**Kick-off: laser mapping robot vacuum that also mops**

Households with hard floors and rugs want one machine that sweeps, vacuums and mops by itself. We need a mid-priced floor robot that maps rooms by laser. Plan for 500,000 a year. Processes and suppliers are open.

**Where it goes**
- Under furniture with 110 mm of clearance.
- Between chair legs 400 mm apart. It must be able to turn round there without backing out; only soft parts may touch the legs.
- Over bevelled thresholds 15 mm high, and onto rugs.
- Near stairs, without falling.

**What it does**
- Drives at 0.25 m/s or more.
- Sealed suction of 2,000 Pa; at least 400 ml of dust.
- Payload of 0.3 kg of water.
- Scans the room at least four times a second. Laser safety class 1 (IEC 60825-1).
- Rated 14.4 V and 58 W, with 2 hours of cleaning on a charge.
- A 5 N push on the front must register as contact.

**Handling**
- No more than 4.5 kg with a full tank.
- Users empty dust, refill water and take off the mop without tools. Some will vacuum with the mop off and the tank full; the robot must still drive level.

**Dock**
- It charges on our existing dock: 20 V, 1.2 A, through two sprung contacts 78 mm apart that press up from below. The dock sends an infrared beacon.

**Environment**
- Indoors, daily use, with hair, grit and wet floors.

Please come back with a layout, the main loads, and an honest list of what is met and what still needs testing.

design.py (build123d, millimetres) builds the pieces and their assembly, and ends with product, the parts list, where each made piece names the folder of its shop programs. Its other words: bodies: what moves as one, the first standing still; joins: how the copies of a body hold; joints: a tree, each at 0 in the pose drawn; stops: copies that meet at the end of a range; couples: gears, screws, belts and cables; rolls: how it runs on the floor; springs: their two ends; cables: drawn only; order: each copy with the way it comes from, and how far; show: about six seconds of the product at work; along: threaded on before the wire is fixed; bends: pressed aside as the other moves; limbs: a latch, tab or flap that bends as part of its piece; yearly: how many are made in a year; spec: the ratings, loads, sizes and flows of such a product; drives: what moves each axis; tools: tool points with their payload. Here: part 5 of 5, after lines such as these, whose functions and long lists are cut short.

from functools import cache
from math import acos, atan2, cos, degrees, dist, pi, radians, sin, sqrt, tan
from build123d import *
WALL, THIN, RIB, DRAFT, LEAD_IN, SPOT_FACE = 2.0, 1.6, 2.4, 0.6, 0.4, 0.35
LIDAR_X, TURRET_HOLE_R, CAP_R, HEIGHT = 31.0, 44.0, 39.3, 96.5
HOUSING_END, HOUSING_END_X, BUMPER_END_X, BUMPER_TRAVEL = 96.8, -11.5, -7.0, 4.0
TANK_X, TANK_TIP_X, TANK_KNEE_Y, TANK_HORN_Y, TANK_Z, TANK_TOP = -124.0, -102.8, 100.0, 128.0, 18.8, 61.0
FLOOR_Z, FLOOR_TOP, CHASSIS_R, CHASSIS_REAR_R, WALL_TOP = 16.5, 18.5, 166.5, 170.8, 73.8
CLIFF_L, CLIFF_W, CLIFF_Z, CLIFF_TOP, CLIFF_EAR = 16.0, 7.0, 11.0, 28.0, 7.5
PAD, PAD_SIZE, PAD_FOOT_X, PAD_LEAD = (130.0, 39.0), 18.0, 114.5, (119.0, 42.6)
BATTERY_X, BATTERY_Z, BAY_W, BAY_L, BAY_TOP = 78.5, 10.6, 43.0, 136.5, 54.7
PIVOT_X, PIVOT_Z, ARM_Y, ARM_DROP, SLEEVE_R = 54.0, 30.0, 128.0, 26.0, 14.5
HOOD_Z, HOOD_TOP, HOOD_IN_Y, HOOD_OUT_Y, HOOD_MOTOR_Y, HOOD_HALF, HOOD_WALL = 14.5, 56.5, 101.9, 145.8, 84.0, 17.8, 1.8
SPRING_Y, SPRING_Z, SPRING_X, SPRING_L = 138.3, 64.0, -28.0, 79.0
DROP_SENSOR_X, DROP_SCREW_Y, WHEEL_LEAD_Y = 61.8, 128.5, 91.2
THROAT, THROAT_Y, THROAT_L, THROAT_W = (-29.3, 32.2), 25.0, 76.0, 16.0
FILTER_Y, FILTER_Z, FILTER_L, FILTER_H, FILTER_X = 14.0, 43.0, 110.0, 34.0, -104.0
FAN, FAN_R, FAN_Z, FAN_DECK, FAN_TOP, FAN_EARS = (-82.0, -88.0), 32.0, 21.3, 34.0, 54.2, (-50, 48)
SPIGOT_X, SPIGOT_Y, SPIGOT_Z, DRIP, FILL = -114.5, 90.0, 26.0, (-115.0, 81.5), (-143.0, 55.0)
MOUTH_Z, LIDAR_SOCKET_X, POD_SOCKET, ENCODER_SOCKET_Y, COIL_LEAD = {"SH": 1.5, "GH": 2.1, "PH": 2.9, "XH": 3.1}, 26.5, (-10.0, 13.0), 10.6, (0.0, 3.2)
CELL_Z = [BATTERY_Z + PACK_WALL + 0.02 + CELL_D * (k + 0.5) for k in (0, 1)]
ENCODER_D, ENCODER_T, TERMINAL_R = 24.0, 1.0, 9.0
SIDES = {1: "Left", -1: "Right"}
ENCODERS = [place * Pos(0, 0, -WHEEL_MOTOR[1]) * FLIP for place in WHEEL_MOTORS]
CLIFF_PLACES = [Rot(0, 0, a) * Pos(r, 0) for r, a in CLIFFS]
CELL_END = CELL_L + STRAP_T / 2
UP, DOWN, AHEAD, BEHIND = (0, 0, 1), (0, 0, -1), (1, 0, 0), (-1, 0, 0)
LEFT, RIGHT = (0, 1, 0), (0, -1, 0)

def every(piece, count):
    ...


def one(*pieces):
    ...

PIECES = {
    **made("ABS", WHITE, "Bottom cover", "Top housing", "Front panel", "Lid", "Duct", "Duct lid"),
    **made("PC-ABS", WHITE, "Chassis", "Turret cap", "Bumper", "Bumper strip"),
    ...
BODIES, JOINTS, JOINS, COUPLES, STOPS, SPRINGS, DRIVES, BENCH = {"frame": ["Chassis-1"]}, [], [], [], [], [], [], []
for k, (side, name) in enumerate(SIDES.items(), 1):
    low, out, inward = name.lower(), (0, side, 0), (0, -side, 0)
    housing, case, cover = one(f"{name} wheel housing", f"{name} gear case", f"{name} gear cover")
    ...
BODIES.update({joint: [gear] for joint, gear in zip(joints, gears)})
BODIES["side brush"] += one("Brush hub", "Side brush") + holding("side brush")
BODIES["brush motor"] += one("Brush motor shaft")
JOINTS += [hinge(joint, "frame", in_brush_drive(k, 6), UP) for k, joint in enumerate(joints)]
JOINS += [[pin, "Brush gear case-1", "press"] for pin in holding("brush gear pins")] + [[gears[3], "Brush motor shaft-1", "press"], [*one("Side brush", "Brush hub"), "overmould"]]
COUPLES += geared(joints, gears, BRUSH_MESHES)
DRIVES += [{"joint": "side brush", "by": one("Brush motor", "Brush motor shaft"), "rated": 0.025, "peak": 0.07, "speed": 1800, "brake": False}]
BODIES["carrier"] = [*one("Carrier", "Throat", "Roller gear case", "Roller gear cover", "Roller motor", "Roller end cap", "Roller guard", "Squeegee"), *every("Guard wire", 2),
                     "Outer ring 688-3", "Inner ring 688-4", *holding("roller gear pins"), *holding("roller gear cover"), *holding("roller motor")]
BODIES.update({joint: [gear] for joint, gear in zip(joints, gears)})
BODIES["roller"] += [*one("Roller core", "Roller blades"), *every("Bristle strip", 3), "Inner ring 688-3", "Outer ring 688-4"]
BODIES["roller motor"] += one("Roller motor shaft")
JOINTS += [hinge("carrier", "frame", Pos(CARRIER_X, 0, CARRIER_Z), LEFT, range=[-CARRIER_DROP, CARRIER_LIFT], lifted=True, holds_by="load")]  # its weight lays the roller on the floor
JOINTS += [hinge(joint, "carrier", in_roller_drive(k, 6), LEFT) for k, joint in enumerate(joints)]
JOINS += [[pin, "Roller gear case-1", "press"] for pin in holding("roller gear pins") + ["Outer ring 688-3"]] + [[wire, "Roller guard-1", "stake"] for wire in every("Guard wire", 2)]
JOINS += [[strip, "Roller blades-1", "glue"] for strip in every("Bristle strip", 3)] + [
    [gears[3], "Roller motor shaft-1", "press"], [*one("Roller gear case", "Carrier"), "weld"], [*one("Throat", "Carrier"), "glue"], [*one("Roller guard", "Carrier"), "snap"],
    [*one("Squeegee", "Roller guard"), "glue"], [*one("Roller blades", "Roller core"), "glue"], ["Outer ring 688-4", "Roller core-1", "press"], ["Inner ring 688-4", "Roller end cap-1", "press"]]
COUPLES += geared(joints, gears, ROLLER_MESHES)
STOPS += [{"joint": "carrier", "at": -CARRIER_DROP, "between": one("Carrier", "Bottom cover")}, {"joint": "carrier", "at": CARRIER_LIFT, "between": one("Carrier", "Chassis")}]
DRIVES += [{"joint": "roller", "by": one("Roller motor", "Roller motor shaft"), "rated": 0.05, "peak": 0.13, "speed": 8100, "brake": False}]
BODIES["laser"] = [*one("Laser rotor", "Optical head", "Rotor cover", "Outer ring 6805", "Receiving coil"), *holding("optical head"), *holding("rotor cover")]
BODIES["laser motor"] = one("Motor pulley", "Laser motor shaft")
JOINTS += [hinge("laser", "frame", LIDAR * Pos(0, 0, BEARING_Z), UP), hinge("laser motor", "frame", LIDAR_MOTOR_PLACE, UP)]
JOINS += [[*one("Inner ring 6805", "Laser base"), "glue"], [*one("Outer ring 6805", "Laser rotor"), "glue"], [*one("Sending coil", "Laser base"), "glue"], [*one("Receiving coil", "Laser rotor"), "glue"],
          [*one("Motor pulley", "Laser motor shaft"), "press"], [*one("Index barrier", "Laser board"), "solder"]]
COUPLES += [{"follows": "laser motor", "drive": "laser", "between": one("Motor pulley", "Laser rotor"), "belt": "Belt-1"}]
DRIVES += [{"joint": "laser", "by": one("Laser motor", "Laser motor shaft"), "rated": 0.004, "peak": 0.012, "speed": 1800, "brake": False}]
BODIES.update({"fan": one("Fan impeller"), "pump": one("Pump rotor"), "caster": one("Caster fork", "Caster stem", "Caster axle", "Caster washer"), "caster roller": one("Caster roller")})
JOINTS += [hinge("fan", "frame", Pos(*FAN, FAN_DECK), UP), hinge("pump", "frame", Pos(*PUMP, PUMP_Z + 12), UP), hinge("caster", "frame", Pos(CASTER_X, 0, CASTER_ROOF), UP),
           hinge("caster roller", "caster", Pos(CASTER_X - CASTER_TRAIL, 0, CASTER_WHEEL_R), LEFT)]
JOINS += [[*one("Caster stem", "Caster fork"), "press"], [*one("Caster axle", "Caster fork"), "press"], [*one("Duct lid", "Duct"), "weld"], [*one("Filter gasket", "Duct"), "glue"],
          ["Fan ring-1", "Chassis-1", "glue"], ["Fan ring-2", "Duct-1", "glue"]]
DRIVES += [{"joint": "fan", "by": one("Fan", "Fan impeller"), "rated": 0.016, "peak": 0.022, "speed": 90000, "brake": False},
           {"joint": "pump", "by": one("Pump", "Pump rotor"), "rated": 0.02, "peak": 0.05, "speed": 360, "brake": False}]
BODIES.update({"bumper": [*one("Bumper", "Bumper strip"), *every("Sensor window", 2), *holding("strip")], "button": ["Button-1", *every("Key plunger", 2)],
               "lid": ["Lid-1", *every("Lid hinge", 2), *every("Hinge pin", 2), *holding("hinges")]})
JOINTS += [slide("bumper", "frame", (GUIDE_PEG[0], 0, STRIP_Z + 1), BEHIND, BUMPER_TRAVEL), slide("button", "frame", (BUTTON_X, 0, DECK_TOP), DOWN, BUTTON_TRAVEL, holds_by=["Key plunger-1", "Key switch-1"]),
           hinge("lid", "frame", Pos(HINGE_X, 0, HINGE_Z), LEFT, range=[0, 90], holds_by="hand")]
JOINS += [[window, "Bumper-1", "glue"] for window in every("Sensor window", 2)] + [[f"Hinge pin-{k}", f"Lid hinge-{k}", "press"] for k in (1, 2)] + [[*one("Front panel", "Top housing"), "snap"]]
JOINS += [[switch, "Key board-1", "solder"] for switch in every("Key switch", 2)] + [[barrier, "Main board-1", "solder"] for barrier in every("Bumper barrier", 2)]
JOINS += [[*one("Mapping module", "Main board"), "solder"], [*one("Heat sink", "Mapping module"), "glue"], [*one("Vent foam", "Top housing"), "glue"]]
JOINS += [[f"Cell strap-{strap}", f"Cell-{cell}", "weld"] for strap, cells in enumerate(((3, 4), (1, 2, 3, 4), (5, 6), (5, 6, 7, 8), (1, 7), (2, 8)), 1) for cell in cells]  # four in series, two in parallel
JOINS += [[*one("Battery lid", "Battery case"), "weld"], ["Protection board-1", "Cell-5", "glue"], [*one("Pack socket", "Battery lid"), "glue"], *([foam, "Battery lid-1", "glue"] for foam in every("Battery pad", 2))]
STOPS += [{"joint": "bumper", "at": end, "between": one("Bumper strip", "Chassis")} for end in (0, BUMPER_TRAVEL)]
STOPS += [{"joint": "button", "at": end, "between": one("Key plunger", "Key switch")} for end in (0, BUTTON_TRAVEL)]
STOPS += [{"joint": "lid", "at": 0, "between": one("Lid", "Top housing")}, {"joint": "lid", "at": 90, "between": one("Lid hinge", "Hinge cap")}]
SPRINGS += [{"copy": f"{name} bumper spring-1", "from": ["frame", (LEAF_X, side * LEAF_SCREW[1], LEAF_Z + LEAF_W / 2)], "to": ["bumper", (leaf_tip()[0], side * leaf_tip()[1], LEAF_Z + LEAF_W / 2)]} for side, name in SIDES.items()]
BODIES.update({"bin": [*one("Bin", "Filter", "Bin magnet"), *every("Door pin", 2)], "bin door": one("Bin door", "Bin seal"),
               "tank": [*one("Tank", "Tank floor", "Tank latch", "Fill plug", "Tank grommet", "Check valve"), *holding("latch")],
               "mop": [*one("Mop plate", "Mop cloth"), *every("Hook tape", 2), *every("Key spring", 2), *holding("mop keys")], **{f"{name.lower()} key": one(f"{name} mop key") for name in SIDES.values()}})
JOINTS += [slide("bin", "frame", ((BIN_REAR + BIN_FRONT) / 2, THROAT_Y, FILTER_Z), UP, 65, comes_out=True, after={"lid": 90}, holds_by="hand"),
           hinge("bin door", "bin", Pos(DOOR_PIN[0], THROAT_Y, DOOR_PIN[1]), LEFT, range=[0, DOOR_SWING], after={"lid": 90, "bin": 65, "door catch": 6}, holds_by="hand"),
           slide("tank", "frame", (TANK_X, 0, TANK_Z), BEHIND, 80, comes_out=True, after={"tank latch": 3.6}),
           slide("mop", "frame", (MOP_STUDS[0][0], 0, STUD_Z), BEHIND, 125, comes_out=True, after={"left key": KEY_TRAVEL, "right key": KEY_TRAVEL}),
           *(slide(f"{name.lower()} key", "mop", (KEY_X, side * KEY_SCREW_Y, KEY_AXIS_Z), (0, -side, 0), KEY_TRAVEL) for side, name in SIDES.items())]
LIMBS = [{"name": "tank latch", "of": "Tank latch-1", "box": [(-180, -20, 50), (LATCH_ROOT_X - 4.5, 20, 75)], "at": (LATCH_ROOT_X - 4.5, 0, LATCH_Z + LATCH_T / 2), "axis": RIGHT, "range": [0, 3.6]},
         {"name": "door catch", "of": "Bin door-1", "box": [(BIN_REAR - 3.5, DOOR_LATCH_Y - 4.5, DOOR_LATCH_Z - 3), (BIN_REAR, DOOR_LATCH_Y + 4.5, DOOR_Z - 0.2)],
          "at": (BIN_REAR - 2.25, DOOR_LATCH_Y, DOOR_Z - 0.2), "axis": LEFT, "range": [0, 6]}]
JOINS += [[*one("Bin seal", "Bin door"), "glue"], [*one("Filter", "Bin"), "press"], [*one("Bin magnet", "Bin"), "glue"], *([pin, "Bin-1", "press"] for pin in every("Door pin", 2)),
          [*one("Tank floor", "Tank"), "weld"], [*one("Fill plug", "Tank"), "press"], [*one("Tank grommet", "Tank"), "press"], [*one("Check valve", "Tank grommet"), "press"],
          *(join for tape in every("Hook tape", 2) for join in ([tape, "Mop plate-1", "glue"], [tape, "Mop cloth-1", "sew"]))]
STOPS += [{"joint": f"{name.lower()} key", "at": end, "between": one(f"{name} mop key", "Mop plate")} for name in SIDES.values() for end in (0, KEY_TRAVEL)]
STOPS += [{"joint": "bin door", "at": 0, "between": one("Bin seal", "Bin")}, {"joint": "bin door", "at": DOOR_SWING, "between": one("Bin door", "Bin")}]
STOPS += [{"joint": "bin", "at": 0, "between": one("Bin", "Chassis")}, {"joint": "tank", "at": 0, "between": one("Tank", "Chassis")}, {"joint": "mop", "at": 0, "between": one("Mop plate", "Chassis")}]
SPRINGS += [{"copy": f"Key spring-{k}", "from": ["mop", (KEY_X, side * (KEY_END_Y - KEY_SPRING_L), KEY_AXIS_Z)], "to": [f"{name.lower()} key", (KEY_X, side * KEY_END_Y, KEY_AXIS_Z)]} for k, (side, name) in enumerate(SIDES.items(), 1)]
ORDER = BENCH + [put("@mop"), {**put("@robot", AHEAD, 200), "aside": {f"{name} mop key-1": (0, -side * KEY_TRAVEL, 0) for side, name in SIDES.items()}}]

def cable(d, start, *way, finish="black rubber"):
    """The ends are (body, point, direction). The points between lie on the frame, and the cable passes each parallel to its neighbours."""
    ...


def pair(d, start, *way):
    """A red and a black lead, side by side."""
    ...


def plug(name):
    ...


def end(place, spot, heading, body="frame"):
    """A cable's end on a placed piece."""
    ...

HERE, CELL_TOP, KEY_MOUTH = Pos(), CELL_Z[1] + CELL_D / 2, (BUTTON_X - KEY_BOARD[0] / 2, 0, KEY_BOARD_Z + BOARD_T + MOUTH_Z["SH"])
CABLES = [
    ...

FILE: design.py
    # Flat, sleeved leads from the cells' straps to the protection board
    *(cable(0.3, end(HERE, (x, side * (CELL_END + 0.35), z), UP), (x, side * (CELL_END + 0.35), CELL_TOP - 3), (x, side * (CELL_END + 0.3), CELL_TOP - 1.2),
            (x, side * (CELL_END - 0.8), CELL_TOP - 0.4), (x, side * (CELL_END - 3), CELL_TOP - 0.4), end(HERE, (x, side * 32 - 10, CELL_TOP - 0.15), (0, -side, 0)), finish="nickel")
      for x, side, z in ((BATTERY_X, -1, CELL_Z[0]), (BATTERY_X - 5.5, -1, CELL_Z[1]), (BATTERY_X + 5.5, 1, CELL_Z[1]), (BATTERY_X - 5.5, 1, CELL_Z[1]))),
    cable(0.3, end(HERE, (BATTERY_X - 1, -0.3, CELL_Z[1]), UP), end(HERE, (BATTERY_X - 1, -0.3, CELL_TOP), UP), finish="nickel"),
    cable(0.3, end(HERE, (BATTERY_X + 1, 0.3, CELL_Z[0]), UP), (BATTERY_X + 1, -0.7, CELL_Z[1] - 6), end(HERE, (BATTERY_X + 1, -0.7, CELL_TOP), UP), finish="nickel")]
for k, (side, name) in enumerate(SIDES.items()):
    low = name.lower()
    mouth = end(ENCODERS[k], (0, ENCODER_SOCKET_Y, ENCODER_T + MOUTH_Z["SH"]), RIGHT, f"{low} arm")
    CABLES += [
        *pair(1.4, plug(f"{low} wheel"), (67, side * 92, 66), (66, side * 106, 66), (61, side * 119, 65), (52, side * 116, 65), (52, side * 102, 65), (54, side * 93, 62),
              (PIVOT_X, side * WHEEL_LEAD_Y, HOOD_TOP - 1), (45, side * 93, 46), mouth),
        cable(1.2, plug(f"{low} wheel"), (68, side * 97, 65), (74, side * 118, 62), (73, side * 130, 60), end(HERE, (DROP_SENSOR_X + 2.5, side * (SPRING_Y - 4.2), HOOD_TOP + 2), BEHIND)),
        cable(1.5, plug(f"{low} cliff"), (91, side * 112, 58), (85, side * 127, 42), end(CLIFF_PLACES[2 + k], (0, 0, CLIFF_TOP + THIN), DOWN)),
        cable(1.5, plug(f"{low} front cliff"), (154, side * 42, 59), (150, side * 45, 45), end(CLIFF_PLACES[k], (0, 0, CLIFF_TOP + THIN), DOWN)),
        cable(1.5, plug(f"{low} pad"), (154.5, side * 26, 59), (146, side * 33, 49), (124, side * 41, 36), (PAD_LEAD[0], side * PAD_LEAD[1], 23), end(HERE, (PAD_LEAD[0], side * PAD_LEAD[1], FLOOR_Z), DOWN))]

product = {
    "name": "Laser mapping robot vacuum", "yearly": 500000,
    "pieces": PIECES, "bodies": BODIES, "joints": JOINTS, "joins": JOINS, "couples": COUPLES, "stops": STOPS, "springs": SPRINGS, "limbs": LIMBS, "drives": DRIVES, "order": ORDER,
    "bends": [*([f"{name} bumper spring-1", "Bumper-1"] for name in SIDES.values()), *([leaf, "Mop plate-1"] for leaf in every("Mop spring", 2)), one("Throat", "Bin")],
    "rolls": {"along": AHEAD, "wheels": [["left wheel", "Tyre-1"], ["right wheel", "Tyre-2"], ["caster roller", "Caster roller-1"]]},
    "cables": CABLES, "tools": [{"on": "Tank-1", "at": (FILL[0], 0, FILTER_Z), "payload_kg": 0.3}],
    "show": [{"move": {"roll": 260, "side brush": 1080, "roller": 1440, "laser": 720, "fan": 2880, "pump": 360}, "seconds": 3, "steady": True},
             {"move": {"bumper": BUMPER_TRAVEL}, "seconds": 0.3}, {"move": {"bumper": 0, "roll": 180}, "seconds": 0.8}, {"move": {"lid": 90}, "seconds": 1}, {"move": {"bin": 65}, "seconds": 1}],
    "spec": {"size": [353, 350, HEIGHT], "grams": 3500, "volts": 14.4, "watts": 58, "run_hours": 2,
             "flows": [{"of": "water", "bar": 0, "in": (*FILL, TANK_TOP - 9), "out": (SPIGOT_X, SPIGOT_Y + 7, SPIGOT_Z), "bore": 1.5},
                       {"of": "air", "bar": 0.02, "in": (THROAT[0] - 2, THROAT_Y, THROAT[1] + 2), "out": (*FAN, FAN_TOP - 0.5), "bore": 8}]},
}
